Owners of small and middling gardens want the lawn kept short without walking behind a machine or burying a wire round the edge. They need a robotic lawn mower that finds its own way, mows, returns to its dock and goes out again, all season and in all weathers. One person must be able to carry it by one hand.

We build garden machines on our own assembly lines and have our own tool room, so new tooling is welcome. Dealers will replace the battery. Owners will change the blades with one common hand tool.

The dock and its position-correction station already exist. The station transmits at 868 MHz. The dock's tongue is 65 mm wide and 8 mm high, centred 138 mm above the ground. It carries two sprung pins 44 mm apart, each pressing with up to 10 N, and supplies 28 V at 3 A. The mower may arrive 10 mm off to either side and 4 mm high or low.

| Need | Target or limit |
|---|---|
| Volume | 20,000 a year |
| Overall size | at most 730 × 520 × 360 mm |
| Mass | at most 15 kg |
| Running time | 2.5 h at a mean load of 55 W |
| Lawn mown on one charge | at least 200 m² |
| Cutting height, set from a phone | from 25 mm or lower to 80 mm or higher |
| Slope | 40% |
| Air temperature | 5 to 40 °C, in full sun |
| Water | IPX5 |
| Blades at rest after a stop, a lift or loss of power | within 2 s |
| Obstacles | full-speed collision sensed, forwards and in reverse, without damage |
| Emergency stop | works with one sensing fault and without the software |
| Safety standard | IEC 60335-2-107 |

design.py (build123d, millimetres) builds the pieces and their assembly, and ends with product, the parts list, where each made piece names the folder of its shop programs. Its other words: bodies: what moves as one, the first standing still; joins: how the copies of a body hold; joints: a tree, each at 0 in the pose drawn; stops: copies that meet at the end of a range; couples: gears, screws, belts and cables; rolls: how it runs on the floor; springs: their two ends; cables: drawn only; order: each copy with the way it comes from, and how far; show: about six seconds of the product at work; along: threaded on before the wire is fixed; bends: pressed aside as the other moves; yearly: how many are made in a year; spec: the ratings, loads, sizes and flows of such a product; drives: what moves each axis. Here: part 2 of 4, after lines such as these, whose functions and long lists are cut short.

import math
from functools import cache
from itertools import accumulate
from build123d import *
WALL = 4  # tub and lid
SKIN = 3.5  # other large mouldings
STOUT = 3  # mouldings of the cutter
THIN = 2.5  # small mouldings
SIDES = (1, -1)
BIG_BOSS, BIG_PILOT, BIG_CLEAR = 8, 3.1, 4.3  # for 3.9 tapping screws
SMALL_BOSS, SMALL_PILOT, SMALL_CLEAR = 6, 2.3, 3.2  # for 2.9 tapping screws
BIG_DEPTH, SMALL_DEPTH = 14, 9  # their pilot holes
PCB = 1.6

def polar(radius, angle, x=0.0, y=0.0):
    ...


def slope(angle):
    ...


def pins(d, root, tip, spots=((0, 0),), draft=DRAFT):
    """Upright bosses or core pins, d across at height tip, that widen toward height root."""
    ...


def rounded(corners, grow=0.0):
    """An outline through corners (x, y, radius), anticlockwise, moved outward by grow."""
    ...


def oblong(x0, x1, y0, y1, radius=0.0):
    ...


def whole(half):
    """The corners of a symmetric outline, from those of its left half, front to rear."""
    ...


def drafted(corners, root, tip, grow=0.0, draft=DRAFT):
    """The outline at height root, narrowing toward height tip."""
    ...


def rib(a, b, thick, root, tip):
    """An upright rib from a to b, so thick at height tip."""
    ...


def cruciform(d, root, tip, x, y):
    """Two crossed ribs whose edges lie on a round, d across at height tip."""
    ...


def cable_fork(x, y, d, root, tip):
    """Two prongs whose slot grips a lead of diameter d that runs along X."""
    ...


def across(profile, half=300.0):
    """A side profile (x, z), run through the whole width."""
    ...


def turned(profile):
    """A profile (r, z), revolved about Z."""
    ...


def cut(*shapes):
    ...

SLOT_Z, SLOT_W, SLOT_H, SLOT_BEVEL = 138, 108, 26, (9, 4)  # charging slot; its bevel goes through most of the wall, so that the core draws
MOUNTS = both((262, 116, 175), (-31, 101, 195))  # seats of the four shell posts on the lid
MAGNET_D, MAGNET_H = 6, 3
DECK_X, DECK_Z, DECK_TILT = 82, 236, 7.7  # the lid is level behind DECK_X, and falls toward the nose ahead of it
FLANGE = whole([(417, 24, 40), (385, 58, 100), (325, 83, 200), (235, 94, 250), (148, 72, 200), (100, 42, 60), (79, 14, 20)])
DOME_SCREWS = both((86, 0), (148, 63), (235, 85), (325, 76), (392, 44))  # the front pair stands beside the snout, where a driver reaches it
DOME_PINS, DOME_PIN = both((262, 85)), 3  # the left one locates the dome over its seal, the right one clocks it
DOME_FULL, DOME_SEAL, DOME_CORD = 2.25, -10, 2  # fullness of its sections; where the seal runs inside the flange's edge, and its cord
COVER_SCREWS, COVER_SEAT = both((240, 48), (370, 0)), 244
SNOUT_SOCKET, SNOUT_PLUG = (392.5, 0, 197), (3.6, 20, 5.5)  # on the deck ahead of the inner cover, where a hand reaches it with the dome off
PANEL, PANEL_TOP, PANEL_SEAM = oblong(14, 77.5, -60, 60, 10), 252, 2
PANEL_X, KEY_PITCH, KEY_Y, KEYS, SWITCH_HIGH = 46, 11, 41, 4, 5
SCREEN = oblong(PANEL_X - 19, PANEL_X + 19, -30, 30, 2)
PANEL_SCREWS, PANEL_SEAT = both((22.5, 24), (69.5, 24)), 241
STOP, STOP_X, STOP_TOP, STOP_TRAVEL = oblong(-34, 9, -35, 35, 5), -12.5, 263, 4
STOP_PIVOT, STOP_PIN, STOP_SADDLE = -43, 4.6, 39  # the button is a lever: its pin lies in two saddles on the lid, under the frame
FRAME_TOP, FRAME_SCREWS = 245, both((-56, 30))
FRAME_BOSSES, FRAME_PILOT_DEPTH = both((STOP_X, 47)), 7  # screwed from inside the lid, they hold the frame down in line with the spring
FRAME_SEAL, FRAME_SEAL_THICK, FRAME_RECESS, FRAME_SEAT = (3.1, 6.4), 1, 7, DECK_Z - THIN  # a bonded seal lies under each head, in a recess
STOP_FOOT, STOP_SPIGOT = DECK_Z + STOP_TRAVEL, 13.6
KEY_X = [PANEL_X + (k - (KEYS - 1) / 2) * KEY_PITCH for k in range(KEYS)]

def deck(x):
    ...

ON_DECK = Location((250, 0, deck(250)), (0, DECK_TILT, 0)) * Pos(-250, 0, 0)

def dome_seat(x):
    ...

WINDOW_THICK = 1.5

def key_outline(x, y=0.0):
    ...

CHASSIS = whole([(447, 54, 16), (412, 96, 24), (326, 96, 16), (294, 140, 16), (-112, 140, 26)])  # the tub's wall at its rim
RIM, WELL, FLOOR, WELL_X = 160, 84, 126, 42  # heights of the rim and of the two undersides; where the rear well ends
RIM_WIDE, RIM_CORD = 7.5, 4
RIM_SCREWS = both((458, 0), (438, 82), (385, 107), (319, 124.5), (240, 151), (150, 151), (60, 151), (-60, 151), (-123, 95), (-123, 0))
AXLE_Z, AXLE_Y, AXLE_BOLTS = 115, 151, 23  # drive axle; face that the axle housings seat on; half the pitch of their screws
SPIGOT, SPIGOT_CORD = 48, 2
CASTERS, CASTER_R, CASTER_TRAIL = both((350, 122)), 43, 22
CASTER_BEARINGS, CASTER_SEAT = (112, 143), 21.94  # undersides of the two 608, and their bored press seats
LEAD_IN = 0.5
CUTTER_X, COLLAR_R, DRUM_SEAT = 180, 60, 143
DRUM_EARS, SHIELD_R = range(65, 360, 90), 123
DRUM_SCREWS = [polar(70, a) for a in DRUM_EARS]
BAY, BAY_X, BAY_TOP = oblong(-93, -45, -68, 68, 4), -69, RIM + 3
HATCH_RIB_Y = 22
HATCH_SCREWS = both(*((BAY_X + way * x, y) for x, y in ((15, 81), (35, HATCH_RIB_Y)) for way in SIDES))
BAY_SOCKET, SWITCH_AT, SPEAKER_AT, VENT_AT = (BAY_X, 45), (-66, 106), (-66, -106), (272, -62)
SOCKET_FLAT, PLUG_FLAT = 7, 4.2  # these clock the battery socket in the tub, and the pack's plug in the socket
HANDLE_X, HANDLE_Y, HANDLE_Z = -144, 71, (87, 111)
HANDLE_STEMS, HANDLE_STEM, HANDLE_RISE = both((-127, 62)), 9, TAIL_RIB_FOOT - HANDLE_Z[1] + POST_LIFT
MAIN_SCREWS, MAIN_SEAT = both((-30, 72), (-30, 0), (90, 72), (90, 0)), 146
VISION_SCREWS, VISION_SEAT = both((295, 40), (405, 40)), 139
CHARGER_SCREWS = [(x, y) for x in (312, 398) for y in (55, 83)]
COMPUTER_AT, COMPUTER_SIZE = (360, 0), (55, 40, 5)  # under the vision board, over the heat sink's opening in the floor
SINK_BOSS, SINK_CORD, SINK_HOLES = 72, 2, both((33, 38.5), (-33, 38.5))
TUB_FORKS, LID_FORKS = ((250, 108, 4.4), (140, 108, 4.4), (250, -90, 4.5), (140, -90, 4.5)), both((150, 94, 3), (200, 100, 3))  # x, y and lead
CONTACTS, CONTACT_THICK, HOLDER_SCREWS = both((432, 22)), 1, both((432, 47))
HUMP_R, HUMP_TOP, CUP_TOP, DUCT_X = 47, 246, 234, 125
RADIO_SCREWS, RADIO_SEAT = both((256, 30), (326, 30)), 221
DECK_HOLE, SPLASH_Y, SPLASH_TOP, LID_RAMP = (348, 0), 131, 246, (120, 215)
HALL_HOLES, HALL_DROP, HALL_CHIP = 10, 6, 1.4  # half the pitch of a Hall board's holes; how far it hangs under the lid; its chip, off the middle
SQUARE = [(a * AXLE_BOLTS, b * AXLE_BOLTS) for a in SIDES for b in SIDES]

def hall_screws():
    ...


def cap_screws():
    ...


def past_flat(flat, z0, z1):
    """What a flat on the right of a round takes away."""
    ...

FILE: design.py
def make_handle():
    (low, top), (x, y) = HANDLE_Z, HANDLE_STEMS[0]
    arm = 2 * y - HANDLE_Y
    outline = whole([(HANDLE_X + 12, arm, 3), (x + 13, arm, 4), (x + 13, HANDLE_Y, 4), (HANDLE_X, HANDLE_Y, 4)])
    with BuildPart() as handle:
        add(drafted(outline, low, top))
        cut(drafted(outline, low - 1, top - STOUT, -STOUT + 0.3))
        add([rib((HANDLE_X + 1.5, k * 19), (HANDLE_X + 10.5, k * 19), 1.8, top - 1, low + 1) for k in range(-2, 3)])
        add(pins(HANDLE_STEM, top - 1, RIM, HANDLE_STEMS, 0.5))
        cut(*pins(4.2, top - STOUT - 1, RIM - BIG_DEPTH - 2.5, HANDLE_STEMS, 0.5), *pins(BIG_PILOT, RIM + 1, RIM - BIG_DEPTH, HANDLE_STEMS, 0.5))
    return handle.part


def lid_body(depth):
    (_, _, front), (_, _, rear) = MOUNTS[:2]
    low = RIM - 4 - depth
    base = drafted(CHASSIS, low, rear + 5, -WALL - 0.4 - depth, 0.6 if depth else 1) - across([(-200, rear - depth), (LID_RAMP[0], rear - depth), (LID_RAMP[1], front - depth), (500, front - depth), (500, 260), (-200, 260)])
    pod = drafted(oblong(-64, 150, -68, 68, 22), 165, 240, 4.5 - depth, 3.5).fuse(drafted(FLANGE, 165, 240, 4.5 - depth, 3))
    pod -= across([(-100, DECK_Z - depth), (DECK_X, DECK_Z - depth), (450, deck(450) - depth), (450, 260), (-100, 260)])
    hump = turned([(0, 200), (HUMP_R + 0.7 - depth, 200), (HUMP_R - depth, HUMP_TOP - 6 - depth / 2), (HUMP_R - 6 - depth / 2, HUMP_TOP - depth), (0, HUMP_TOP - depth)])
    duct = drafted(oblong(DUCT_X, CUTTER_X - 30, -10, 10, 6), 200, HUMP_TOP - depth, 0.8 - depth)  # the blade motor's leads pass the cup's flange in it
    return base.fuse(pod, Pos(CUTTER_X, 0) * hump, duct, drafted(PANEL, DECK_Z - 5, PANEL_TOP - depth, 0.2 - depth, 2))


def lid_ceiling(x):
    """The height of the lid's underside on its ramp."""
    (_, _, front), (_, _, rear) = MOUNTS[:2]
    return rear - WALL + (front - rear) * (x - LID_RAMP[0]) / (LID_RAMP[1] - LID_RAMP[0])


def make_lid():
    ceiling = PANEL_TOP - WALL
    with BuildPart() as lid:
        add(lid_body(0) - across([(-200, 100), (-200, RIM), (500, RIM), (500, 100)]))
        add(drafted(CHASSIS, RIM, RIM + WALL, RIM_WIDE))
        add(pins(10, RIM, RIM + WALL, RIM_SCREWS))
        add(drafted(CHASSIS, RIM + 1, RIM - 3, -WALL - 0.4, 3))  # locating lip
        add([pins(12.5, deck(x) - 2.2, COVER_SEAT, [(x, y)])[0] for x, y in COVER_SCREWS])
        for side in SIDES:  # splash walls behind the wheels
            add(rib((-85, side * SPLASH_Y), (118, side * SPLASH_Y), 2.6, MOUNTS[1][2] - 1, SPLASH_TOP) - across([(55, SPLASH_TOP + 1), (119, 222), (119, 260)]))
            add([rib((x, side * (SPLASH_Y - 14)), (x, side * SPLASH_Y), 2.2, MOUNTS[1][2] - 1, 222) for x in (20, 100)])  # short, so that rain runs off fore and aft
        add(drafted(oblong(SNOUT_SOCKET[0] - 6.5, SNOUT_SOCKET[0] + 6.5, -15.5, 15.5, 3), SNOUT_SOCKET[2] - 6, SNOUT_SOCKET[2]))
        add([pins(d, deck(x) - 2, deck(x) + STOUT, [(x, y)])[0] for d, (x, y) in ((22, DECK_HOLE), *((DOME_PIN, spot) for spot in DOME_PINS))])
        cut(lid_body(WALL))
        cut(Pos(*SNOUT_SOCKET) * drafted(oblong(-4, 4, -13.2, 13.2, 1), -12, -WALL), Pos(*SNOUT_SOCKET) * drafted(oblong(-2.8, 2.8, -11.6, 11.6), 1, -WALL - 1, draft=0.5))
        add(cruciform(STOP_SPIGOT, DECK_Z - 1, DECK_Z + 5, STOP_X, 0))
        for side in SIDES:  # saddles for the stop button's pin
            r = STOP_PIN / 2 + 0.12
            groove = rounded([(STOP_PIVOT + r, STOP_FOOT - r, r - 0.2), (STOP_PIVOT + r + 0.15, STOP_FOOT + 3, 0), (STOP_PIVOT - r - 0.15, STOP_FOOT + 3, 0), (STOP_PIVOT - r, STOP_FOOT - r, r - 0.2)])
            add(drafted(oblong(STOP_PIVOT - 4.3, STOP_PIVOT + 4.3, side * STOP_SADDLE - 3, side * STOP_SADDLE + 3), DECK_Z - 1, STOP_FOOT + 1.8) - extrude(Face(Plane.XZ.location * groove), 60, both=True, mode=Mode.PRIVATE))
        add([cable_fork(x, y, d, lid_ceiling(x) + 1.5, lid_ceiling(x) - 12) for x, y, d in LID_FORKS])
        add([pins(SMALL_BOSS, deck(x) - 1.5, RADIO_SEAT, [(x, y)])[0] for x, y in RADIO_SCREWS])
        add([rib(polar(30, a, CUTTER_X), polar(HUMP_R - 5.5, a, CUTTER_X), 2, HUMP_TOP - 2.5, CUP_TOP) for a in (0, 120, 240)])  # upper stop of the cutter
        hanging = [(x, y, z, z) for x, y, z in cap_screws()] + [(x, y, DECK_Z, DECK_Z) for x, y in FRAME_SCREWS] + [(x, y, deck(x), dome_seat(x) - 3.5) for x, y in DOME_SCREWS]
        add([pins(SMALL_BOSS, z - 1.5, top - SMALL_DEPTH - 2, [(x, y)])[0] for x, y, z, top in hanging])
        add([pins(SMALL_BOSS, z + HALL_DROP + 1, z, [(x, y)])[0] for x, y, z in hall_screws()])
        add(pins(SMALL_BOSS, ceiling + 1, PANEL_SEAT, PANEL_SCREWS))
        cut(*(pins(SMALL_PILOT, z + 1, top - SMALL_DEPTH, [(x, y)], 0.5)[0] for x, y, z, top in hanging))
        cut(*(pins(SMALL_PILOT, z - 1, z + SMALL_DEPTH - 0.5, [(x, y)], 0.5)[0] for x, y, z in hall_screws()))
        cut(*pins(SMALL_PILOT, PANEL_SEAT - 1, PANEL_SEAT + SMALL_DEPTH, PANEL_SCREWS, 0.5), *(pins(SMALL_PILOT, RADIO_SEAT + 1, min(deck(x), RADIO_SEAT - 8.6), [(x, y)], 0.5)[0] for x, y in RADIO_SCREWS))
        cut(*pins(FRAME_RECESS, DECK_Z - WALL - 1, FRAME_SEAT, FRAME_BOSSES), *pins(SMALL_CLEAR, FRAME_SEAT - 1, DECK_Z + 1, FRAME_BOSSES))
        cut(*pins(8, 190, COVER_SEAT - THIN, COVER_SCREWS), *pins(SMALL_CLEAR, COVER_SEAT - 4, COVER_SEAT + 1, COVER_SCREWS))
        cut(*pins(BIG_CLEAR, RIM + WALL + 1, RIM - 1, RIM_SCREWS), *pins(18, deck(DECK_HOLE[0]) + 4, deck(DECK_HOLE[0]) - 6, [DECK_HOLE]))
        cut(ON_DECK * (drafted(FLANGE, 0.5, -1.5, DOME_SEAL + 1.65, 10) - drafted(FLANGE, -2, 1, DOME_SEAL - 1.2, 10)))
        cut(drafted(PANEL, PANEL_TOP + 0.5, PANEL_TOP - 0.4, 0.6 - PANEL_SEAM, 20) - drafted(PANEL, PANEL_TOP - 1, PANEL_TOP + 1, 0.1 - PANEL_SEAM, 20))  # seam round the panel's face
        cut(drafted(SCREEN, PANEL_TOP + 1, PANEL_TOP - WINDOW_THICK, 0.04, 2), drafted(SCREEN, PANEL_TOP, ceiling - 1, -4, 2))
        cut(*(drafted(key_outline(x, side * KEY_Y), ceiling - 1, PANEL_TOP + 1, 0.1, 2) for x in KEY_X for side in SIDES))
    return lid.part


HATCH = oblong(BAY_X - 40, BAY_X + 40, -88, 88, 8)
GASKET_THICK, GASKET_GAP, GASKET_INSIDE, GASKET_OUTSIDE = 3, 2, 1, 6  # closed-cell foam, squeezed by a third: about 0.5 N a mm
PACK_FOOT, HATCH_FACE = WELL, WELL - GASKET_GAP - STOUT


def make_battery_hatch():
    top, under = WELL - GASKET_GAP, HATCH_FACE
    with BuildPart() as hatch:
        add(drafted(HATCH, WELL, under, draft=3))
        cut(drafted(HATCH, WELL + 1, top, -2, 3))
        add(pins(BIG_BOSS, top - 1, WELL, HATCH_SCREWS))
        add([rib((BAY_X + x, -58), (BAY_X + x, 58), 1.8, top - 1, PACK_FOOT) for x in (-15, 0, 15)])  # the pack stands on these
        add(drafted(BAY, under + 1, under - 4, 4.6) - drafted(BAY, under - 5, under + 2, 2.6))  # a rib under the gasket, and two from screw to screw
        add([rib((BAY_X - 27.5, side * HATCH_RIB_Y), (BAY_X + 27.5, side * HATCH_RIB_Y), 2, under + 1, under - 4) for side in SIDES])
        cut(*pins(BIG_CLEAR, under - 1, WELL + 1, HATCH_SCREWS))
    return hatch.part


def make_hatch_gasket():
    with BuildPart() as gasket:
        with BuildSketch():
            add(Face(rounded(BAY, GASKET_OUTSIDE)))
            add(Face(rounded(BAY, GASKET_INSIDE)), mode=Mode.SUBTRACT)
        extrude(amount=GASKET_THICK)
    return gasket.part


PAD, PAD_THICK, PACK_TOP = oblong(BAY_X - 15, BAY_X + 15, -40, 20, 4), 4, BAY_TOP - 2.8  # the foam presses the pack onto the hatch


def make_battery_pad():
    with BuildPart() as pad:
        extrude(Face(rounded(PAD)), PAD_THICK, dir=(0, 0, 1))
    return pad.part


CONTACT_W, CONTACT_BACK, CONTACT_REACH, CONTACT_HIGH, CONTACT_BEND = 28, 8, 15.2, 23, 2  # from its stud; the dock's plug presses on the upright
CONTACT_CORNER, CONTACT_HOLE = 2, 3  # for an M3 clinch stud


def make_charging_contact():
    t, r = CONTACT_THICK, CONTACT_BEND
    with BuildPart() as contact:
        with BuildSketch(Plane.XZ) as side:
            Polygon((-CONTACT_BACK, -t), (CONTACT_REACH + t, -t), (CONTACT_REACH + t, CONTACT_HIGH), (CONTACT_REACH, CONTACT_HIGH), (CONTACT_REACH, 0), (-CONTACT_BACK, 0), align=None)
            fillet(side.vertices().sort_by_distance((CONTACT_REACH, 0))[0], r)
            fillet(side.vertices().sort_by_distance((CONTACT_REACH + 2 * t, -2 * t))[0], r + t)
        extrude(amount=CONTACT_W / 2, both=True)
        fillet([e for e in contact.edges() if abs(e.length - t) < 1e-6], CONTACT_CORNER)
        Hole(CONTACT_HOLE / 2)
    return contact.part


HOLDER_TOP, HOLDER_FRONT, HOLDER_Y = FLOOR - CONTACT_THICK, 465, 57  # it stays clear of the shell in a collision


def make_contact_holder():
    """The black mouth behind the shell's slot, which leads the dock's plug to the contacts."""
    tray = whole([(HOLDER_FRONT, 20, 60), (HOLDER_FRONT - 10.5, HOLDER_Y + 3, 2), (422, HOLDER_Y + 3, 6)])
    with BuildPart() as holder:
        add(drafted(tray, HOLDER_TOP, HOLDER_TOP - THIN, draft=3))
        add([rib((446, side * (HOLDER_Y + 1)), (453, side * (HOLDER_Y + 1)), 2, HOLDER_TOP - 1, SLOT_Z + 13) for side in SIDES])
        add([rib((430, y), (445, y), 1.6, HOLDER_TOP - 1, FLOOR) for y in (-37.2, -6.8, 6.8, 37.2)])  # these keep the contacts square
        add(pins(SMALL_BOSS + 1, HOLDER_TOP - 1, FLOOR, HOLDER_SCREWS))
        cut(*pins(SMALL_CLEAR, FLOOR + 1, HOLDER_TOP - THIN - 1, HOLDER_SCREWS))
    return holder.part


# ---------------------------------------------------------------- wheel drives and casters

WHEEL_Y, WHEEL_W, WHEEL_R = 178, 38, AXLE_Z  # inner face, width, radius over the lugs
RIM_R, TREAD_R, COVER_R, LUGS = 101, 105, 97.2, 16
HUB_AF, HUB_Z, HUB_LONG = 22, 6, 22  # steel hub in the wheel
SHAFT_D, SHAFT_FLAT = 12, 11
GEARBOX_D, GEARBOX_PCD, BEARING_D, BEARING_W, SEAL_D = 42, 36, 28, 8, 22  # 6001 bearings and a 12 x 22 x 7 lip seal
HOUSING_FLANGE, HOUSING_BODY, HOUSING_LONG, HOUSING_SHOULDER, SEAL_END = 4, 22, 28.5, 2 + 2 * BEARING_W, 26
BEARING_SEAT = BEARING_D - 0.01  # M7
GEARBOX_SCREWS = [polar(GEARBOX_PCD / 2, a) for a in range(0, 360, 90)]


def housing_casting(stock):
    """The axle housing, with so much stock on the radius of its bores."""
    bore, seal = BEARING_SEAT / 2 - stock, SEAL_D / 2 - stock
    lean, mouth = (slope(1), 0.05) if stock else (0, LEAD_IN)
    with BuildPart() as housing:
        add(drafted(oblong(-AXLE_BOLTS - 6, AXLE_BOLTS + 6, -AXLE_BOLTS - 6, AXLE_BOLTS + 6, 6), 0, HOUSING_FLANGE, draft=3))
        add(turned([(0, 1), (17.4, 1), (16.8, HOUSING_BODY), (13.9, HOUSING_BODY), (13.6, HOUSING_LONG), (0, HOUSING_LONG)]))
        add(pins(8, 1, HOUSING_BODY - 0.5, GEARBOX_SCREWS, 1.5))
        add([Rot(Z=a) * rib((15, 0), (27, 0), 2.2, 1, 12) for a in range(45, 360, 90)])
        add(turned([(GEARBOX_D / 2 + 0.15, 0), (SPIGOT / 2, 0), (SPIGOT / 2 - 0.25, -8), (GEARBOX_D / 2 + 0.6, -8)]))
        seats = [(bore + mouth, -1), (bore + mouth, 0), (bore, 0.9), (bore - lean * HOUSING_SHOULDER, HOUSING_SHOULDER - stock), (seal + mouth, HOUSING_SHOULDER - stock), (seal, HOUSING_SHOULDER + 0.9), (seal - lean * 8, SEAL_END - stock)]
        cut(turned([(0, -1), *seats, (7.6, SEAL_END - stock), (7.4, HOUSING_LONG + 1), (0, HOUSING_LONG + 1)]))
        cut(*pins(4.2, -0.01, HOUSING_BODY, GEARBOX_SCREWS))  # narrowest under the bonded seals, whose rubber reaches to 5.3
        cut(*pins(BIG_CLEAR, HOUSING_FLANGE + 1, -1, SQUARE, 3))
        cut(*pins(7.6, HOUSING_BODY + 1, HOUSING_BODY - 0.5, GEARBOX_SCREWS, 3))
    return housing.part


def make_axle_housing():
    return housing_casting(0)


def hexagon(flats):
    return [(*polar(flats / math.sqrt(3), a), 1.5) for a in range(0, 360, 60)]


def d_bore(d, flat):
    with BuildSketch() as bore:
        Circle(d / 2)
        with Locations((flat, 0)):
            Rectangle(d, d, mode=Mode.SUBTRACT)
    return bore.sketch


def hub_bore():
    return d_bore(SHAFT_D + 0.06, SHAFT_FLAT + 0.06)


def make_wheel_hub():
    with BuildPart() as hub:
        extrude(Face(rounded(hexagon(HUB_AF))), HUB_LONG)
        extrude(hub_bore(), HUB_LONG, mode=Mode.SUBTRACT)
    return hub.part


WEB, COVER_SEAT_Z, HUB_TOP = 15, 24, HUB_Z + HUB_LONG  # heights in the wheel
RIM_LINE = [(RIM_R, 0), (RIM_R + 0.5, WHEEL_W / 2), (RIM_R, WHEEL_W)]


def make_wheel():
    bead = COVER_R + 0.2
    with BuildPart() as wheel:
        add(turned([(0, WEB), (bead + 0.9, WEB), (bead + 1.1, 0), *RIM_LINE, (bead + 0.5, WHEEL_W), (bead, WHEEL_W - 2), (bead - 0.1, 27.45), (bead + 0.6, 27.35), (bead + 0.45, WEB + SKIN), (0, WEB + SKIN)]))
        add([drafted(hexagon(HUB_AF), WEB + 1, tip, 3.2) for tip in (HUB_Z, HUB_TOP + THIN)])
        with PolarLocations(0, 12, 15):
            add(rib((12, 0), (bead + 2, 0), 2, WEB + 1, HUB_Z + 1))
            add(rib((12, 0), (COVER_R - 0.6, 0), 2, WEB + 1, COVER_SEAT_Z))
        add(turned([(58.7, WEB + 1), (59, HUB_Z + 2), (61, HUB_Z + 2), (61.3, WEB + 1)]))
        cut(drafted(hexagon(HUB_AF), HUB_Z - 1, HUB_TOP, 0.18, 0.5), *pins(SHAFT_D + 0.4, HUB_TOP - 1, HUB_TOP + 4))
    return wheel.part


def make_tread():
    mid = WHEEL_W / 2
    lug = [(TREAD_R - 2, -3.2, 0), (WHEEL_R - 0.02, -1.9, 0), (WHEEL_R - 0.02, 1.9, 0), (TREAD_R - 2, 3.2, 0)]
    with BuildPart() as tread:
        add(turned([*RIM_LINE[::-1], (TREAD_R - 0.3, 0), (TREAD_R, mid), (TREAD_R - 0.3, WHEEL_W)]))
        for end, start in ((WHEEL_W, 0), (0, 180 / LUGS)):  # two staggered rows
            with PolarLocations(0, LUGS, start):
                add(drafted(lug, mid, end, draft=0.6))
    return tread.part


CAP_R, SPOKE_W, COVER_THICK = 33, 36, 2.2

def cover_face(depth):
    """The cover's face, so far under its skin: a dish with four grooved spokes and a raised cap."""
    top, side = WHEEL_W - depth, depth * 0.6
    dish = turned([(0, 10), (COVER_R + 2, 10), (COVER_R + 2, top), (94 + side, top), (87 + side / 2, top - 9), (CAP_R + 0.8 - depth, top - 3), (CAP_R - 0.4 - depth, top + 2), (CAP_R - 2 - depth * 0.8, top + 3.2), (0, top + 3.2)])
    end = lambda x, z: Wire.make_polygon([(x, -SPOKE_W / 2 + 3 + side, z), (x, SPOKE_W / 2 - 3 - side, z), (x, SPOKE_W / 2 + 6 - side, z - 11), (x, -SPOKE_W / 2 - 6 + side, z - 11)])
    spoke = Solid.make_loft([end(22, top - 3.2), end(96, top - 0.6)], ruled=True) & pins(2 * 95.6, 0, 50, draft=0)[0]
    with BuildSketch() as drop:
        with BuildLine():
            Polyline((77, 4.8 + depth), (42 - depth, 1.6 + depth), (42 - depth, 0), (81.8 + depth, 0))
            RadiusArc((77, 4.8 + depth), (81.8 + depth, 0), 4.8 + depth)
        make_face()
    groove = Pos(Z=WHEEL_W - 0.3) * Solid.revolve(drop.face(), 360, Axis.X)
    return dish.fuse(*(Rot(Z=a) * spoke for a in range(0, 360, 90))).cut(*(Rot(Z=a) * groove for a in range(0, 360, 90)))


def make_wheel_cover():
    r, foot = COVER_R, COVER_SEAT_Z
    with BuildPart() as cover:
        add(cover_face(0) & turned([(0, foot), (r - 0.3, foot), (r + 0.6, foot + 1.7), (r + 0.6, foot + 3.2), (r, foot + 3.3), (r - 0.35, 50), (0, 50)]))  # its bead snaps behind the rim's
        cut(cover_face(COVER_THICK) & pins(2 * r - 4.4, 0, 50)[0])
    return cover.part


CASTER_W, FORK_CROWN, FORK_GAP, CASTER_AXLE, STEM_D = 40, 92, 41.4, 6, 8
STEM_COLLAR, STEM_FIT = CASTER_BEARINGS[0] - 2, 8.008  # its bearing seats are ground to m5
STEM_BORE = 7.94  # in the fork, reamed 5/16 inch: a press fit on the knurl
STEM_GROOVE = CASTER_BEARINGS[1] + 7.05
FORK_OUT = FORK_GAP / 2 + 3.8


def make_caster_wheel_half():
    """Two of these, welded rim to rim, make a wheel; each has two pegs and two holes."""
    r, w = CASTER_R, CASTER_W / 2
    pegs, holes = [polar(30, a) for a in (45, 225)], [polar(30, a) for a in (135, 315)]
    with BuildPart() as half:
        with BuildSketch(Plane.XZ):
            with BuildLine():
                Spline((r, 0), (r - 2.5, 9), (r - 9, 16), (26, w - 1.5), tangents=[(-0.03, 1), (-1, 0.1)])
                Polyline((26, w - 1.5), (25, w - 2.3), (7, w - 1.5), (6, w), (3.25, w), (3.1, 0), (5.6, 0), (5.8, w - 4), (25, w - 4.8))
                Spline((25, w - 4.8), (r - 10.5, 13.9), (r - 4.9, 8), (r - 2.6, 0), tangents=[(1, 0), (0.03, -1)])
                Line((r - 2.6, 0), (r, 0))
            make_face()
        revolve(axis=Axis.Z)
        add(pins(3.4, 16, 0, pegs, 0.6) + pins(5.4, 16, 0, holes, 0.6))
        add([Rot(Z=a) * rib((5, 0), (29.5, 0), 1.6, 16.5, 2) for a in range(45, 360, 90)])
        add(pins(2.9, 1, -3, pegs))
        cut(*pins(2.85, -1, 14.5, holes, 0.5))
    return half.part


@cache
def fork_blank():
    """The fork before its axle holes, with the stem's bore as it is cored."""
    x = -CASTER_TRAIL
    side = Face(Plane.XZ.location * rounded([(14, FORK_CROWN, 0), (x - 10, FORK_CROWN, 0), (x - 8, CASTER_R - 8, 7), (x + 5, CASTER_R - 8, 7), (13.6, FORK_CROWN - 14, 6)]))
    with BuildPart() as fork:
        add(Pos(0, -40, 0) * Solid.extrude(side, (0, 80, 0)) & drafted(oblong(-50, 30, -FORK_OUT, FORK_OUT), FORK_CROWN, 20, 0.5, 0.55))
        cut(drafted(oblong(-60, 10.5, -FORK_GAP / 2, FORK_GAP / 2), 20, FORK_CROWN - 3.5, 0.25, 0.55))
        add(pins(14, FORK_CROWN - 1, STEM_COLLAR))
        add([Rot(Z=a) * (rib((5, 0), (reach, 0), 2.2, FORK_CROWN - 1, STEM_COLLAR - 2) - across([(6.5, STEM_COLLAR - 1), (reach + 1, FORK_CROWN + 1), (40, STEM_COLLAR)])) for a, reach in ((90, 23), (180, 28), (270, 23))])
        cut(*pins(STEM_BORE - 1, STEM_COLLAR + 1, FORK_CROWN - 5, draft=0.7))
    return fork.part


def fork_pins():
    return [Location((-CASTER_TRAIL, 0, CASTER_R), (-90 * side, 0, 0)) * pins(CASTER_AXLE + 0.05, 60, FORK_GAP / 2 - 2, draft=0.5)[0] for side in SIDES]


def make_caster_fork():
    with BuildPart() as fork:
        add(fork_blank())
        cut(*fork_pins(), *pins(STEM_BORE, STEM_COLLAR + 1, FORK_CROWN - 5, draft=0))
    return fork.part


STEM = [(0, FORK_CROWN + 1), (3.5, FORK_CROWN + 1), (STEM_D / 2, FORK_CROWN + 1.8), (STEM_D / 2, STEM_COLLAR), (6, STEM_COLLAR), (6, CASTER_BEARINGS[0]), (STEM_FIT / 2, CASTER_BEARINGS[0]), (STEM_FIT / 2, STEM_GROOVE + 3), (3.5, STEM_GROOVE + 3.5), (0, STEM_GROOVE + 3.5)]
STEM_CLIP = (7.6, 0.9)  # groove for a DIN 471 circlip 8 x 0.8: diameter, width
AXLE_GROOVE = 2 * FORK_OUT + 0.2
CASTER_PIN = [(0, -2), (5, -2), (5, 0), (CASTER_AXLE / 2, 0), (CASTER_AXLE / 2, AXLE_GROOVE + 2.6), (2.5, AXLE_GROOVE + 3.1), (0, AXLE_GROOVE + 3.1)]
AXLE_CLIP = (5, 0.75)  # the same for a DIN 6799 clip


def grooved(profile, at, clip):
    with BuildPart() as pin:
        add(turned(profile))
        cut(turned([(clip[0] / 2, at), (9, at), (9, at + clip[1]), (clip[0] / 2, at + clip[1])]))
    return pin.part


def make_caster_stem():
    return grooved(STEM, STEM_GROOVE, STEM_CLIP)


def make_caster_axle():
    return grooved(CASTER_PIN, AXLE_GROOVE, AXLE_CLIP)


def make_caster_cap():
    with BuildPart() as cap:
        add(turned([(0, 0), (9.4, 0), (9.55, -6), (10.9, -6), (11.55, -4.5), (11.63, 0), (13, 0), (12.8, 1.8), (0, 1.8)]))
    return cap.part


# ---------------------------------------------------------------- cutter and its lift; drawn at the top of its stroke

CUT_HIGH, STROKE, CUT_R, BLADES = 90, 70, 110, 3
BLADE_L, BLADE_W, BLADE_T, BLADE_PIVOT, BLADE_HOLE, BLADE_BEVEL = 35, 18, 0.6, 84, 6.3, 15
BLADE_REACH = round(math.sqrt(CUT_R**2 - (BLADE_W / 2) ** 2) - BLADE_PIVOT, 1)
PIVOTS = [polar(BLADE_PIVOT, k * 360 / BLADES) for k in range(BLADES)]
DISC_R, DISC_Z, DISC_PAD, HUB_FLANGE, HUB_NECK = 97.5, 93.5, 91.2, 17, 10
HUB_FOOT, HUB_THICK, HUB_HIGH, HUB_PILOT, HUB_PILOT_HIGH, HUB_EDGE = DISC_Z + STOUT, 6, 13.5, 12, 2, 0.5
HUB_SCREWS, SET_SCREW_Z = [polar(12.5, a) for a in (60, 180, 300)], 9.7
CUP_FOOT, CUP_R, CREST_R, CUP_FLANGE, CUP_FLAT = 111, 34, 37, 42, 34.6  # the two flats key the cup in the drum
LEAD, STARTS, CREST_W, FLANK_W = 18, 3, 1.6, 1.2  # lead angle 4.6 degrees: the thread holds by itself
MOTOR_FACE, MOTOR_SHAFT, MOTOR_SHOULDER = CUP_FOOT + STOUT, 8, 10  # the hub seats on the shaft's shoulder
MOTOR_SCREWS, GUARD_SCREWS = ([polar(24.5, a) for a in range(start, 360, 120)] for start in (0, 60))
GUARD_R, GUARD_TOP, GUARD_HEM = 119, 109.6, CUT_HIGH - 5  # at the sides and the rear its skirt reaches below the blades
GUARD_MOUTH, GUARD_RAMP = 103, (46, 76)  # the front is open to this height for the standing grass; the skirt's ends are ramps
INSERT_HOLE, INSERT_LONG, INSERT_HEAD = 5.6, 7, (7.9, 1.1)  # headed M4 inserts, knurl 6.3, set from above: the blade screws pull them against their heads
CUFF_R, CUFF_LONG = COLLAR_R - 1.8, 5  # the drum's spigot, which squeezes the bellows' cuff across against the tub's collar
DRUM_TOP, BRACKET_Z = DRUM_SEAT + STOUT, 158.3
BRACKET_TOP = CUP_TOP - STOUT - STROKE  # the lower stop
BRACKET_SCREWS = [polar(54, a) for a in (55, 125, 180, 235, 305)]
MODULE, RING_TEETH, PINION_TEETH, GEAR_Z, GEAR_W = 1.5, 56, 23, 147.8, 8
PINION_X = MODULE * (RING_TEETH + PINION_TEETH) / 2
RING_HUB, TOOTH_Z, TOOTH_SPAN = 39.9, 152, 70  # the ring's three thread segments: their middle height, and their angle
LIFT_FACE = BRACKET_TOP + 1
LIFT_SCREWS = [(PINION_X + x, y) for x in (-9, 9) for y in (-8, 25)]
HOME_MAGNET, HOME_BOARD = (0, -38), (0, -53, BRACKET_TOP + 8)
HOME_SCREWS = [(way * HALL_HOLES, HOME_BOARD[1]) for way in SIDES]
RIDGE_Z = TOOTH_Z - LEAD / STARTS / 2 + 0.12  # height of a ridge of the cup's thread, on the X axis


def gear_outline(teeth, backlash=0.4):
    """Involute teeth at 20 degrees, one of them on the X axis."""
    pitch = MODULE * teeth / 2
    base, tip, root = pitch * math.cos(math.radians(20)), pitch + MODULE, pitch - 1.25 * MODULE
    involute = lambda r: math.degrees(math.tan(a := math.acos(min(base / r, 1))) - a)
    half = lambda r: 90 / teeth - math.degrees(backlash / 4 / pitch) + involute(pitch) - involute(r)
    low, edges = max(base, root), []
    for k in range(teeth):
        at = lambda r, way, k=k: polar(r, 360 * k / teeth + way * half(r))
        edges += [Edge.make_three_point_arc(at(low, way), at(pitch, way), at(tip, way)) for way in SIDES]
        edges += [Edge.make_line(at(root, way), at(low, way)) for way in SIDES if low > root]
        edges += [Edge.make_line(at(tip, -1), at(tip, 1)), Edge.make_line(at(root, 1), at(root, -1, k + 1))]
    return Face(Wire(edges))


def double_d(radius, flat, root, tip, draft=0.65):
    """A round with two flats, so large at height tip, that widens toward height root."""
    extra = abs(tip - root) * slope(draft)
    return pins(2 * radius, root, tip, draft=draft)[0] & drafted(oblong(-60, 60, -flat, flat), root, tip, extra, draft)


@cache
def cup_thread():
    """The cup's outside: a three-start trapezoidal thread."""
    degrees = 360 / LEAD
    crest, foot = CREST_W / 2 * degrees, (CREST_W / 2 + FLANK_W) * degrees
    edges = []
    for a in range(0, 360, 360 // STARTS):
        after = a + 360 / STARTS
        for (r0, a0), (r1, a1) in (((CUP_R, a - foot), (CREST_R, a - crest)), ((CREST_R, a - crest), (CREST_R, a + crest)), ((CREST_R, a + crest), (CUP_R, a + foot)), ((CUP_R, a + foot), (CUP_R, after - foot))):
            edges.append(Edge.make_spline([polar(r0 + (r1 - r0) * k / 4, a0 + (a1 - a0) * k / 4) for k in range(5)]))
    turn = Solid.extrude_linear_with_rotation(Face(Wire(edges)), (0, 0, 0), (0, 0, LEAD / STARTS), 360 / STARTS)
    flanks = [face for face in turn.faces() if face.geom_type != GeomType.PLANE]
    low, high = turn.faces().filter_by(GeomType.PLANE).sort_by(Axis.Z)
    start, count = RIDGE_Z - 7 * LEAD / STARTS, 21
    rise = lambda k: Pos(Z=start + k * LEAD / STARTS)
    return Solid(Shell([rise(0) * low, *(rise(k) * face for k in range(count) for face in flanks), rise(count - 1) * high]))


def make_motor_cup():
    under = CUP_TOP - STOUT
    keyed = Solid.extrude(Face(Pos(Z=CUP_FOOT) * Wire.make_polygon([(40, -CUP_FLAT + 0.7), (40, CUP_FLAT - 0.7), (0, CUP_FLAT), (-40, CUP_FLAT - 0.7), (-40, 0.7 - CUP_FLAT), (0, -CUP_FLAT)])), (0, 0, under + 1 - CUP_FOOT))
    with BuildPart() as cup:
        add(cup_thread() & keyed)
        add(turned([(0, under), (38, under), (CUP_FLANGE, under + 0.2), (CUP_FLANGE, CUP_TOP), (0, CUP_TOP)]))
        cut(*pins(60.2, CUP_TOP + 1, MOTOR_FACE, draft=0.55), *pins(22.1, MOTOR_FACE + 1, CUP_FOOT - 1), *pins(4.3, MOTOR_FACE + 1, CUP_FOOT - 1, MOTOR_SCREWS + GUARD_SCREWS))
        cut(*pins(MAGNET_D + 0.1, CUP_TOP + 1, CUP_TOP - 1.6, [HOME_MAGNET], 0))
    return cup.part


def make_guide_drum():
    foot = CUP_FOOT + 2
    with BuildPart() as drum:
        add(double_d(CREST_R + 2.9, CUP_FLAT + 2.9, DRUM_SEAT + 1, foot))
        add(pins(2 * COLLAR_R + 8, DRUM_TOP, DRUM_SEAT))
        add([Rot(Z=a) * drafted(oblong(55, 75.5, -5.5, 5.5, 5), DRUM_TOP, DRUM_SEAT) for a in DRUM_EARS])
        add(turned([(RING_HUB + 0.2, DRUM_TOP - 1), (RING_HUB + 2.2, DRUM_TOP - 1), (RING_HUB + 2.1, GEAR_Z - 0.4), (RING_HUB + 0.25, GEAR_Z - 0.4)]))  # centres the ring
        add(pins(SMALL_BOSS, DRUM_TOP - 1, BRACKET_Z, BRACKET_SCREWS))
        add(turned([(CUFF_R - 2.8, DRUM_SEAT + 1), (CUFF_R + 0.03, DRUM_SEAT + 1), (CUFF_R - 0.02, DRUM_SEAT - CUFF_LONG + 1.2), (CUFF_R - 0.8, DRUM_SEAT - CUFF_LONG), (CUFF_R - 2.6, DRUM_SEAT - CUFF_LONG)]))
        cut(double_d(CREST_R + 0.35, CUP_FLAT + 0.35, foot - 1, DRUM_TOP + 0.5))
        cut(*pins(SMALL_PILOT, BRACKET_Z + 1, DRUM_TOP, BRACKET_SCREWS, 0.5), *pins(BIG_CLEAR, DRUM_TOP + 1, DRUM_SEAT - 1, DRUM_SCREWS))
    return drum.part


RING_BORE = CREST_R + 0.4


def make_lift_ring():
    play, inner = 0.17, CUP_R + 0.5
    half = lambda r: (LEAD / STARTS - CREST_W) / 2 - FLANK_W * (CREST_R - r) / (CREST_R - CUP_R) - play
    section = Wire.make_polygon([(inner, 0, -half(inner)), (RING_BORE + 1, 0, -half(RING_BORE + 1)), (RING_BORE + 1, 0, half(RING_BORE + 1)), (inner, 0, half(inner))])
    tooth = Solid.make_loft([Location((0, 0, TOOTH_Z + LEAD * a / 360), a) * section for a in (TOOTH_SPAN * (k / 6 - 0.5) for k in range(7))])
    low, high = DRUM_TOP + 0.03, BRACKET_Z - 0.25
    with BuildPart() as ring:
        add(turned([(RING_BORE + 0.06, low), (RING_HUB - 0.1, low), (RING_HUB, GEAR_Z), (RING_HUB, GEAR_Z + GEAR_W), (RING_HUB - 0.1, high), (RING_BORE + 0.06, high), (RING_BORE, TOOTH_Z)]))
        extrude(Pos(Z=GEAR_Z) * gear_outline(RING_TEETH) - Pos(Z=GEAR_Z) * Face(Wire.make_circle(RING_BORE + 2)), GEAR_W, dir=(0, 0, 1))
        add([Rot(Z=k * 360 / STARTS) * tooth for k in range(STARTS)])
    return ring.part


def pinion_bore():
    return d_bore(6.05, 5.55)  # for the gear motor's 6 mm shaft and its flat


def make_lift_pinion():
    with BuildPart() as pinion:
        extrude(gear_outline(PINION_TEETH), GEAR_W, dir=(0, 0, 1))
        extrude(pinion_bore(), GEAR_W, mode=Mode.SUBTRACT)
    return pinion.part


def make_lift_bracket():
    with BuildPart() as bracket:
        add(pins(120, BRACKET_Z, BRACKET_TOP))
        add(drafted(oblong(PINION_X - 15.5, PINION_X + 17, -16, 33, 3), BRACKET_Z, LIFT_FACE))
        add(pins(SMALL_BOSS, BRACKET_TOP - 1, HOME_BOARD[2], HOME_SCREWS))
        cut(double_d(CREST_R + 0.5, CUP_FLAT + 0.5, LIFT_FACE + 1, BRACKET_Z - 1), *pins(11, LIFT_FACE + 1, BRACKET_Z - 1, [(PINION_X, 0)]))
        cut(*pins(SMALL_CLEAR, LIFT_FACE + 1, BRACKET_Z - 1, BRACKET_SCREWS + LIFT_SCREWS), *pins(SMALL_PILOT, HOME_BOARD[2] + 1, HOME_BOARD[2] - SMALL_DEPTH, HOME_SCREWS, 0.5))
    return bracket.part


FOLDS, FOLD_R, FOLD_WALL, LIP_R = 9, (43.5, 57.5), 1, 29.6
BEAD_R, BEAD_ROOT, BEAD_TIP, BEAD_SQUEEZE = 31, 1.4, 0.5, 0.5  # a narrow bead on the lower lip seals on the cup's foot
HOOP_ROOT, HOOP_TIP, HOOP_FOOT = 1.9, 1.6, 101.5  # the guard's round rib, which backs that bead between the screws


def ridge(radius, wide, narrow, root, tip):
    """The section of a round rib, so wide at height root and so narrow at height tip."""
    return [(radius - wide / 2, root), (radius - narrow / 2, tip), (radius + narrow / 2, tip), (radius + wide / 2, root)]


def bellows_profile():
    """Its inside and its outside, each from the lower lip up."""
    low, high = GUARD_TOP, DRUM_SEAT  # the beads of lower lip and cuff are squeezed by a quarter; the upper lip only hangs it up
    first, last = low + FOLD_WALL, DRUM_SEAT - CUFF_LONG - 3.2
    step, (r0, r1), t = (last - first) / FOLDS, FOLD_R, FOLD_WALL
    inside, outside = [(LIP_R, first)], [(LIP_R, low), (r0 + t, low)]
    inside += ridge(BEAD_R, BEAD_ROOT, BEAD_TIP, first, CUP_FOOT + BEAD_SQUEEZE)
    for k in range(FOLDS + 1):
        z = first + k * step
        if k % 2:  # a crest
            inside += [(r1 - t, z - 0.6), (r1 - t, z + 0.6)]
            outside += [(r1, z - 0.6 - t), (r1, z + 0.6 + t)]
        else:
            inside += [(r0, z - 0.6 - t), (r0, z + 0.6 + t)] if k else [(r0, z), (r0, z + 0.6 + t)]
            outside += [(r0 + t, z - 0.6), (r0 + t, z + 0.6)] if k else [(r0 + t, z + 0.6)]
    bead = lambda r, way: [(r - way * 0.2, high - CUFF_LONG - 1.2 - way * 0.4), (r - way * 0.2, high - 3.9), (r + way * 0.3, high - 3.3), (r + way * 0.3, high - 2.5), (r - way * 0.2, high - 1.9)]
    inside[-1], outside[-1] = (r1 - t, last + 1.2), (r1, last + 0.5)
    inside += [*bead(CUFF_R, -1), (CUFF_R + 0.2, high - 0.7), (CUFF_R + 0.8, high)]
    return inside, [*outside, *bead(COLLAR_R, 1), (COLLAR_R - 0.2, high - 1.5), (COLLAR_R + 3.5, high - 1.5), (COLLAR_R + 3.5, high)]


def make_bellows():
    inside, outside = bellows_profile()
    with BuildPart() as bellows:
        add(turned([*outside, *reversed(inside)]))
    return bellows.part


def make_blade_guard():
    under, r = GUARD_TOP - THIN, GUARD_R
    with BuildPart() as guard:
        add(turned([(18, CUP_FOOT), (LIP_R - 0.4, CUP_FOOT), (LIP_R - 0.3, GUARD_TOP), (r - 8, GUARD_TOP), (r - 1, GUARD_TOP - 5), (r, GUARD_HEM), (r - THIN, GUARD_HEM), (r - 1 - THIN, under - 3.7), (r - 8.8, under), (20.2, under), (19.9, 101), (18.3, 101)]))
        add(turned(ridge(BEAD_R, HOOP_ROOT, HOOP_TIP, under + 0.5, HOOP_FOOT)))
        with PolarLocations(0, 12, 15):
            add(rib((36, 0), (r - 6, 0), 1.5, under + 0.5, under - 3))
        cut(across([(GUARD_RAMP[0], GUARD_HEM - 1), (GUARD_RAMP[1], GUARD_MOUTH), (r + 1, GUARD_MOUTH), (r + 1, GUARD_HEM - 1)]))
        cut(*pins(4.3, under - 1, CUP_FOOT + 1, GUARD_SCREWS), *pins(8.2, 100, CUP_FOOT + 1, MOTOR_SCREWS), *pins(8.2, 100, under, GUARD_SCREWS))
    return guard.part


def make_blade_hub():
    bore, pilot, low, e = MOTOR_SHAFT / 2, HUB_PILOT / 2, -HUB_PILOT_HIGH, HUB_EDGE
    with BuildPart() as hub:
        add(turned([(bore + e, low), (pilot - e, low), (pilot, low + e), (pilot, 0), (HUB_FLANGE, 0), (HUB_FLANGE, HUB_THICK), (HUB_NECK, HUB_THICK), (HUB_NECK, HUB_HIGH - e), (HUB_NECK - e, HUB_HIGH), (bore + e, HUB_HIGH), (bore, HUB_HIGH - e), (bore, low + e)]))
        cut(*pins(4, -1, HUB_THICK + 0.001, HUB_SCREWS, 0), Solid.make_cylinder(2, HUB_NECK, Plane((2, 0, SET_SCREW_Z), z_dir=(1, 0, 0))))
    return hub.part


def make_blade_disc():
    top = HUB_FOOT
    with BuildPart() as disc:
        add(turned([(HUB_PILOT / 2 + 0.1, DISC_Z), (DISC_R, DISC_Z), (DISC_R - 0.2, top + 4), (DISC_R - 2.2, top + 4), (DISC_R - 2.5, top), (HUB_PILOT / 2 + 0.05, top)]))
        add(pins(12.6, top - 1, top + 4, PIVOTS) + pins(11, DISC_Z + 1, DISC_PAD, PIVOTS, 20))
        with PolarLocations(0, 6):
            add(rib((HUB_FLANGE + 1.5, 0), (DISC_R - 1.5, 0), 1.8, top - 1, top + 3.4))
        cut(*pins(4.3, top + 1, DISC_Z - 1, HUB_SCREWS), *pins(INSERT_HOLE, DISC_PAD - 1, top + 5, PIVOTS, 0), *pins(INSERT_HEAD[0] + 0.2, top + 5, DISC_PAD + INSERT_LONG, PIVOTS))
    return disc.part


BLADE_EDGE = BLADE_T - 0.1  # the bevels leave a land of 0.1
BLADE_OUTLINE = oblong(BLADE_REACH - BLADE_L, BLADE_REACH, -BLADE_W / 2, BLADE_W / 2, 0.5)


def make_blade():
    run = BLADE_EDGE / slope(BLADE_BEVEL)
    w = BLADE_W / 2
    with BuildPart() as blade:
        with BuildSketch(Plane.YZ.offset(BLADE_REACH - BLADE_L)):
            Polygon((-w, 0), (w, 0), (w, BLADE_T - BLADE_EDGE), (w - run, BLADE_T), (run - w, BLADE_T), (-w, BLADE_T - BLADE_EDGE), align=None)
        extrude(amount=BLADE_L)
        extrude(Face(rounded(BLADE_OUTLINE)), 1, both=True, mode=Mode.INTERSECT)
        Hole(BLADE_HOLE / 2)
    return blade.part


SHOULDER_D, SHOULDER_H, BLADE_THREAD, SCREW_HEAD, SCREW_SOCKET = 6, 1.25, 6, (10, 2.6), (3, 1.8)
SCREW_PITCH, SCREW_BLANK, SCREW_RELIEF = 0.7, 3.55, 3.1  # M4, the blank that it is rolled on, and its undercut


def make_blade_screw():
    """Its thread carries a dry locking patch; blades and screws are renewed together."""
    (d, h), (flats, deep) = SCREW_HEAD, SCREW_SOCKET
    with BuildPart() as screw:
        add(turned([(0, -h), (d / 2 - 1, -h), (d / 2, 1 - h), (d / 2, 0), (SHOULDER_D / 2, 0), (SHOULDER_D / 2, SHOULDER_H), (SCREW_RELIEF / 2, SHOULDER_H), (SCREW_RELIEF / 2, SHOULDER_H + SCREW_PITCH), (2, SHOULDER_H + SCREW_PITCH), (2, SHOULDER_H + BLADE_THREAD), (0, SHOULDER_H + BLADE_THREAD)]))
        with BuildSketch(Plane.XY.offset(-h)):
            RegularPolygon(flats / 2, 6, major_radius=False)
        extrude(amount=deep, mode=Mode.SUBTRACT)
    return screw.part


# ---------------------------------------------------------------- boards

# outline (x0, x1, y0, y1) and screw holes; in the product's plan, but for the Hall board
BOARDS = {
    "main": ((-36, 96, -80, 80), MAIN_SCREWS),
    "vision": ((289, 411, -46, 46), VISION_SCREWS),
    "charge": ((307, 403, 50, 88), CHARGER_SCREWS),
    "radio": ((251, 331, -35, 35), RADIO_SCREWS),
    "panel": ((18.3, 73.3, -52, 52), PANEL_SCREWS),
    "hall": ((-14, 14, -7.5, 7.5), [(way * HALL_HOLES, 0) for way in SIDES]),
}
BOARD_CORNER, BOARD_HOLE = 3, 3.2
# middles of the keyed sockets, and how far each is turned
PLUGS = {
    "main": {
        "battery": (-27, 48, 90), "switch": (-27, 34, 90), "charge": (-27, 61.5, 90), "charge control": (89, 52, 90), "speaker": (-29, -58, 90), "lid": (12, -26, 0), "vision": (89, -50, 90), "lift": (70, 73, 0),
        "left motor": (22, 71, 0), "left sensors": (44, 73, 0), "right motor": (22, -71, 180), "right sensors": (44, -73, 180), "blade motor": (86, 18, 270), "blade sensors": (89, -16, 90),
        "hall 9": (89, -31, 90),
    },
    "charge": {"dock": (397, 69, 270), "main": (314, 69, 270), "control": (327, 83.5, 0)},
    "vision": {"main": (296, -14, 90), "radio": (296, 14, 90), "top camera": (350, 38, 0), "snout": (360, -38, 180)},
    "radio": {"vision": (324, 0, 90), "antenna": (256, 0, 0), "lora": (297, -29, 270), "left lamp": (312, 28, 0), "right lamp": (312, -28, 180)},
    "panel": {  # all on its underside; the lid's eight Hall boards plug in here, so that one lead goes down to the main board
        "main": (46, 0, 90), "screen": (58, 0, 270),
        **{f"hall {k}": (x, side * 46, 90 + 90 * side) for x, pair in ((28, (5, 6)), (40, (2, 4)), (52, (7, 8)), (64, (1, 3))) for k, side in zip(pair, SIDES)},
    },
    "hall": {"main": (0, -4, 0)},
}
TAIL_SLOT = (68, 0, 2.5, 12)  # the screen's tail passes the panel board here, to its socket underneath
# Nine fins give 0.05 m2: the computer's 6 W raise the sink about 20 K over the outside air
SINK_PLATE, SINK_FINS, SINK_PITCH, SINK_HIGH, SINK_FIN = (92, 100), 9, 11, 22, 1.9
THERMAL_PAD = (50, 36, 1.5)
SINK_TOP = VISION_SEAT - COMPUTER_SIZE[2] - 0.8 * THERMAL_PAD[2]


def bare_board(name):
    outline, holes = BOARDS[name]
    with BuildPart() as board:
        extrude(Face(rounded(oblong(*outline, BOARD_CORNER))), PCB, dir=(0, 0, 1))
        with Locations(*holes):
            Hole(BOARD_HOLE / 2)
    return board.part


def make_main_board():
    return bare_board("main")


def make_vision_board():
    return bare_board("vision")


def make_charge_board():
    return bare_board("charge")


def make_radio_board():
    return bare_board("radio")


def make_panel_board():
    x, y, wide, long = TAIL_SLOT
    with BuildPart() as board:
        add(bare_board("panel"))
        with BuildSketch():
            with Locations((x, y)):
                SlotOverall(long, wide, rotation=90)
        extrude(amount=PCB, mode=Mode.SUBTRACT)
    return board.part


def make_hall_board():
    return bare_board("hall")


def make_heat_sink():
    """It closes an opening in the tub's floor: the computer lies on its boss, and its fins stand in the open air under the nose."""
    (long, wide), r, top = SINK_PLATE, SINK_BOSS / 2, SINK_TOP - FLOOR
    fin = lambda y: drafted(oblong(2 - long / 2, long / 2 - 2, y - SINK_FIN / 2, y + SINK_FIN / 2, 0.9), -STOUT - SINK_HIGH, top - 1, draft=-1.5)
    with BuildPart() as sink:
        add(drafted(oblong(-long / 2, long / 2, -wide / 2, wide / 2, 5), 0, -STOUT, draft=3))
        add(turned([(0, -1), (r + 0.25, -1), (r + 0.05, top - 1), (r - 0.7, top), (0, top)]))
        hollow = turned([(0, -STOUT - 1), (r - STOUT, -STOUT - 1), (r - STOUT - 0.5, top - STOUT), (0, top - STOUT)])
        cut(hollow)
        add(Compound([fin((k - (SINK_FINS - 1) / 2) * SINK_PITCH) for k in range(SINK_FINS)]) & drafted(oblong(-long, long, -wide, wide), -1, -50, draft=0).fuse(pins(2 * r - 2, -2, top - 1, draft=0)[0]))
        cut(*pins(SMALL_CLEAR, -STOUT - 1, 1, SINK_HOLES, 3))
    return sink.part


# ---------------------------------------------------------------- bought parts


def tapping_screw(d, length):
    head, high = 0.95 * d, 0.83 * d
    with BuildPart() as screw:
        add(turned([(0, -length), (0.1 * d, -length), (d / 2, 0.8 * d - length), (d / 2, 0), (head, 0), (head, 0.55 * high), (0.66 * head, high), (0, high)]))
        with Locations((0, 0, high)):
            for angle in (0, 90):
                Box(0.9 * d, 0.22 * d, high, rotation=(0, 0, angle), mode=Mode.SUBTRACT)
    return screw.part


def socket_screw(d, length, head, high, key, crown):
    with BuildPart() as screw:
        add(turned([(0, -length), (0.4 * d, -length), (d / 2, 0.12 * d - length), (d / 2, 0), (head / 2, 0), (head / 2, high - crown), (head / 2 - 1.5 * crown, high), (0, high)]))
        with BuildSketch(Plane.XY.offset(high)):
            RegularPolygon(key / 2, 6, major_radius=False)
        extrude(amount=-0.55 * high, mode=Mode.SUBTRACT)
    return screw.part


def sleeve(bore, outside, z0, z1):
    with BuildPart() as part:
        add(turned([(bore / 2, z0), (outside / 2, z0), (outside / 2, z1), (bore / 2, z1)]))
    return part.part


def make_set_screw():
    with BuildPart() as screw:
        add(turned([(0, -6), (1.3, -6), (2, -5.3), (2, 0), (0, 0)]))
        with BuildSketch():
            RegularPolygon(1, 6, major_radius=False)
        extrude(amount=-2.5, mode=Mode.SUBTRACT)
    return screw.part


def make_contact_stud():
    with BuildPart() as stud:
        add(turned([(0, 0), (1.5, 0), (1.5, 11.65), (1.15, 12), (0, 12)]))
    return stud.part


def make_contact_nut():
    with BuildPart() as nut:
        with BuildSketch():
            RegularPolygon(2.75, 6, major_radius=False)
            Circle(1.5, mode=Mode.SUBTRACT)
        extrude(amount=2.4)
    return nut.part


def make_ring_terminal():
    with BuildPart() as terminal:
        with BuildSketch():
            Circle(3.3)
            with Locations((-4.5, 0)):
                Rectangle(9, 3.4)
            Circle(1.6, mode=Mode.SUBTRACT)
        extrude(amount=0.7)
        with Locations((-9.5, 0, 1.9)):
            Cylinder(1.9, 7, rotation=(0, 90, 0))
    return terminal.part


def e_clip(groove, outside, thick):
    with BuildPart() as clip:
        with BuildSketch():
            Circle(outside / 2)
            Circle(groove / 2, mode=Mode.SUBTRACT)
            with Locations((outside / 2, 0)):
                Rectangle(outside, 0.83 * groove, mode=Mode.SUBTRACT)
        extrude(amount=thick)
    return clip.part


def make_circlip():
    r = STEM_CLIP[0] / 2
    with BuildPart() as clip:
        with BuildSketch():
            with Locations((0, 0.3)):
                Circle(r + 1.2)
            with Locations((0, -r - 0.7)):
                RectangleRounded(6.6, 4.4, 1)
            Circle(r, mode=Mode.SUBTRACT)
            Rectangle(1.8, 10, align=(Align.CENTER, Align.MAX), mode=Mode.SUBTRACT)
            with Locations((2.1, -5.4), (-2.1, -5.4)):
                Circle(0.6, mode=Mode.SUBTRACT)
        extrude(amount=0.8)
    return clip.part


def cord_ring(corners, grow, cord):
    path = rounded(corners, grow)
    with BuildPart() as ring:
        add(Solid.sweep(Face(Wire.make_circle(cord / 2, Plane(path @ 0, z_dir=path % 0))), path))
    return ring.part


def o_ring(bore, cord):
    with BuildPart() as ring:
        Torus((bore + cord) / 2, cord / 2)
    return ring.part


def make_lip_seal():
    r, big = SHAFT_D / 2, SEAL_D / 2 + 0.1  # its rubber case is sold 0.2 over size
    with BuildPart() as seal:
        add(turned([(big - 0.3, 0), (big, 0.7), (big, 6.3), (big - 0.3, 7), (big - 1.3, 7), (big - 1.4, 2), (r + 2.1, 2), (r + 2.3, 6.6), (r + 1.6, 6.6), (r - 0.3, 5), (r + 1.4, 2), (r, 0.7), (r, 0.3), (r + 1.5, 0)]))
    return seal.part


def make_drive_motor():
    """Its spring-applied brake sits on the tail, and the leads come out beside it."""
    r = GEARBOX_D / 2
    with BuildPart() as case:
        add(turned([(0, -138), (12, -138), (12.5, -137.5), (12.5, -118), (r - 1.5, -118), (r - 0.5, -117), (r - 0.5, -106), (r - 0.1, -106), (r - 0.1, -62), (r - 1, -62), (r - 1, -60), (r, -60), (r, 0), (BEARING_D / 2 - 0.02, 0), (BEARING_D / 2 - 0.02, 2), (11, 2), (11, 1), (SHAFT_D / 2 + 0.05, 1), (SHAFT_D / 2 + 0.05, -24), (0, -24)]))
        cut(*pins(4, 1, -11, GEARBOX_SCREWS, 0))
    return case.part


HUB_ON_SHAFT = WHEEL_Y + HUB_Z - AXLE_Y
SHAFT_END = HUB_ON_SHAFT + HUB_LONG + THIN + 0.1  # the wheel's screw clamps its washer to the shaft, not to the plastic


def make_drive_shaft():
    r = SHAFT_D / 2 - 0.01  # g7: the bearings slide on, with retaining compound
    with BuildPart() as shaft:
        add(turned([(0, -23.9), (r, -23.9), (r, SHAFT_END - 1), (r - 0.8, SHAFT_END), (3, SHAFT_END), (3, SHAFT_END - 16), (0, SHAFT_END - 16)]))
        cut(Solid.make_box(5, 20, 30, Plane((SHAFT_FLAT - SHAFT_D / 2, -10, HUB_ON_SHAFT))))
    return shaft.part


def make_blade_motor():
    with BuildPart() as case:
        add(turned([(0, 58), (25, 58), (28.5, 55), (28.5, 0), (11, 0), (11, -2), (MOTOR_SHOULDER / 2 + 0.05, -2), (MOTOR_SHOULDER / 2 + 0.05, 50), (0, 50)]))
        cut(*pins(4, -1, 8, MOTOR_SCREWS + GUARD_SCREWS, 0))
    return case.part


def make_blade_shaft():
    tip, shoulder, r = HUB_FOOT - 1 - MOTOR_FACE, HUB_FOOT + HUB_HIGH - MOTOR_FACE, MOTOR_SHOULDER / 2
    with BuildPart() as shaft:
        add(turned([(0, tip), (3.5, tip), (3.995, tip + 0.5), (3.995, shoulder), (r, shoulder), (r, 49.9), (0, 49.9)]))
        cut(Solid.make_box(3, 10, 4, Plane((MOTOR_SHAFT / 2 - 0.5, -5, tip + SET_SCREW_Z - 1))))  # the flat ends short of the tip: a slack hub can't drop off
    return shaft.part


def make_lift_motor():
    with BuildPart() as case:
        add(drafted(oblong(-31.5, 14.5, -16, 16, 3), 0, -25, draft=0))
        add(pins(10, 0, 0.8, draft=0))
        add([Solid.make_cylinder(d / 2, length, Plane((-31.5, 0, -12.5), z_dir=(-1, 0, 0))) for d, length in ((24.4, 31), (20, 39))])  # motor and encoder
        cut(*pins(6.1, 1, -24, draft=0), *pins(3, 1, -5, [(-y, PINION_X - x) for x, y in LIFT_SCREWS], 0))
    return case.part


def make_lift_shaft():
    with BuildPart() as shaft:
        add(turned([(0, -23.9), (3, -23.9), (3, 13.6), (2.6, 14), (0, 14)]))
        cut(Solid.make_box(2, 8, 11, Plane((2.5, -4, 3))))
    return shaft.part

def make_battery():
    """Twelve 21700 cells, upright in two rows between two holders, with the protection board and the plug on top."""
    with BuildPart() as pack:
        with GridLocations(22, 22, 2, 6):
            Cylinder(10.6, 72, align=(Align.CENTER, Align.CENTER, Align.MIN))
        add([drafted(oblong(-23, 23, -67, 67, 4), z0, z1, draft=0) for z0, z1 in ((0, 9), (65, PACK_TOP - PACK_FOOT))])
        add(Pos(0, BAY_SOCKET[1], BAY_TOP - PACK_FOOT) * (turned([(0, -4), (5.5, -4), (5.5, 5), (4.8, 6), (0, 6)]) - past_flat(PLUG_FLAT, -5, 7)))
    return pack.part


POLES = [polar(3.6, a) for a in (90, 330, 210)]  # plus, minus and thermistor: each lead is crimped and sealed in its cavity


def make_battery_socket():
    with BuildPart() as socket:
        add(turned([(7, -2), (10.5, -2), (10.5, 0), (7.95, 0), (7.95, WALL), (8.5, WALL + 0.05), (7.5, 7), (7.5, 9), (0, 9), (0, -2)]))
        cut(turned([(0, -2), (7, -2), (5.52, 0), (0, 0)]), pins(11.04, 0, 6.5, draft=0)[0] - past_flat(PLUG_FLAT + 0.05, -1, 7))
        cut(past_flat(SOCKET_FLAT, 0, 10), *pins(3, 10, 6, POLES, 0))
    return socket.part


def snout_tongue(play):
    """The plug's section, with one corner cut off as its key."""
    x, y = SNOUT_PLUG[0] / 2, SNOUT_PLUG[1] / 2
    return drafted([(x, -y, 0), (x, y - 1.5, 0), (x - 1.5, y, 0), (-x, y, 0), (-x, -y, 0)], 0.5, 0.5 + SNOUT_PLUG[2], play, 0)


def make_snout_socket():
    with BuildPart() as socket:
        add([drafted(oblong(-2.7, 2.7, -11.5, 11.5), -8, 0.5 + SNOUT_PLUG[2], draft=0), drafted(oblong(-4, 4, -13, 13, 1), 0, 1.5, draft=0)])
        with BuildSketch(Plane.YZ):
            Polygon((-12.1, -WALL - 0.05), (-11.4, -7), (11.4, -7), (12.1, -WALL - 0.05), align=None)
        extrude(amount=1.5, both=True)
        cut(snout_tongue(0))
    return socket.part


def make_snout_plug():
    """It holds by friction in its socket."""
    with BuildPart() as plug:
        add([snout_tongue(0.02), drafted(oblong(-2.5, 2.5, -11, 11), 0.5 + SNOUT_PLUG[2], 5 + SNOUT_PLUG[2], draft=0)])
    return plug.part


def make_blade_insert():
    """As it is set: the nylon has flowed into its knurl, which is drawn at its root"""
    r, (head, high) = INSERT_HOLE / 2 + 0.02, INSERT_HEAD
    with BuildPart() as insert:
        add(turned([(2, 0), (r, 0), (r, INSERT_LONG), (head / 2, INSERT_LONG), (head / 2, INSERT_LONG + high), (2, INSERT_LONG + high)]))
    return insert.part


def make_main_switch():
    with BuildPart() as switch:
        add(turned([(0, -5), (7, -4.5), (8.5, -2), (11.5, -2), (11.5, 0), (9.95, 0), (9.95, WALL), (10.5, WALL + 0.05), (9.9, 8), (9.9, 14), (0, 14)]))
        with Locations(*((0, y, 18) for y in (-3.5, 3.5))):
            Box(4.8, 0.8, 8)
    return switch.part
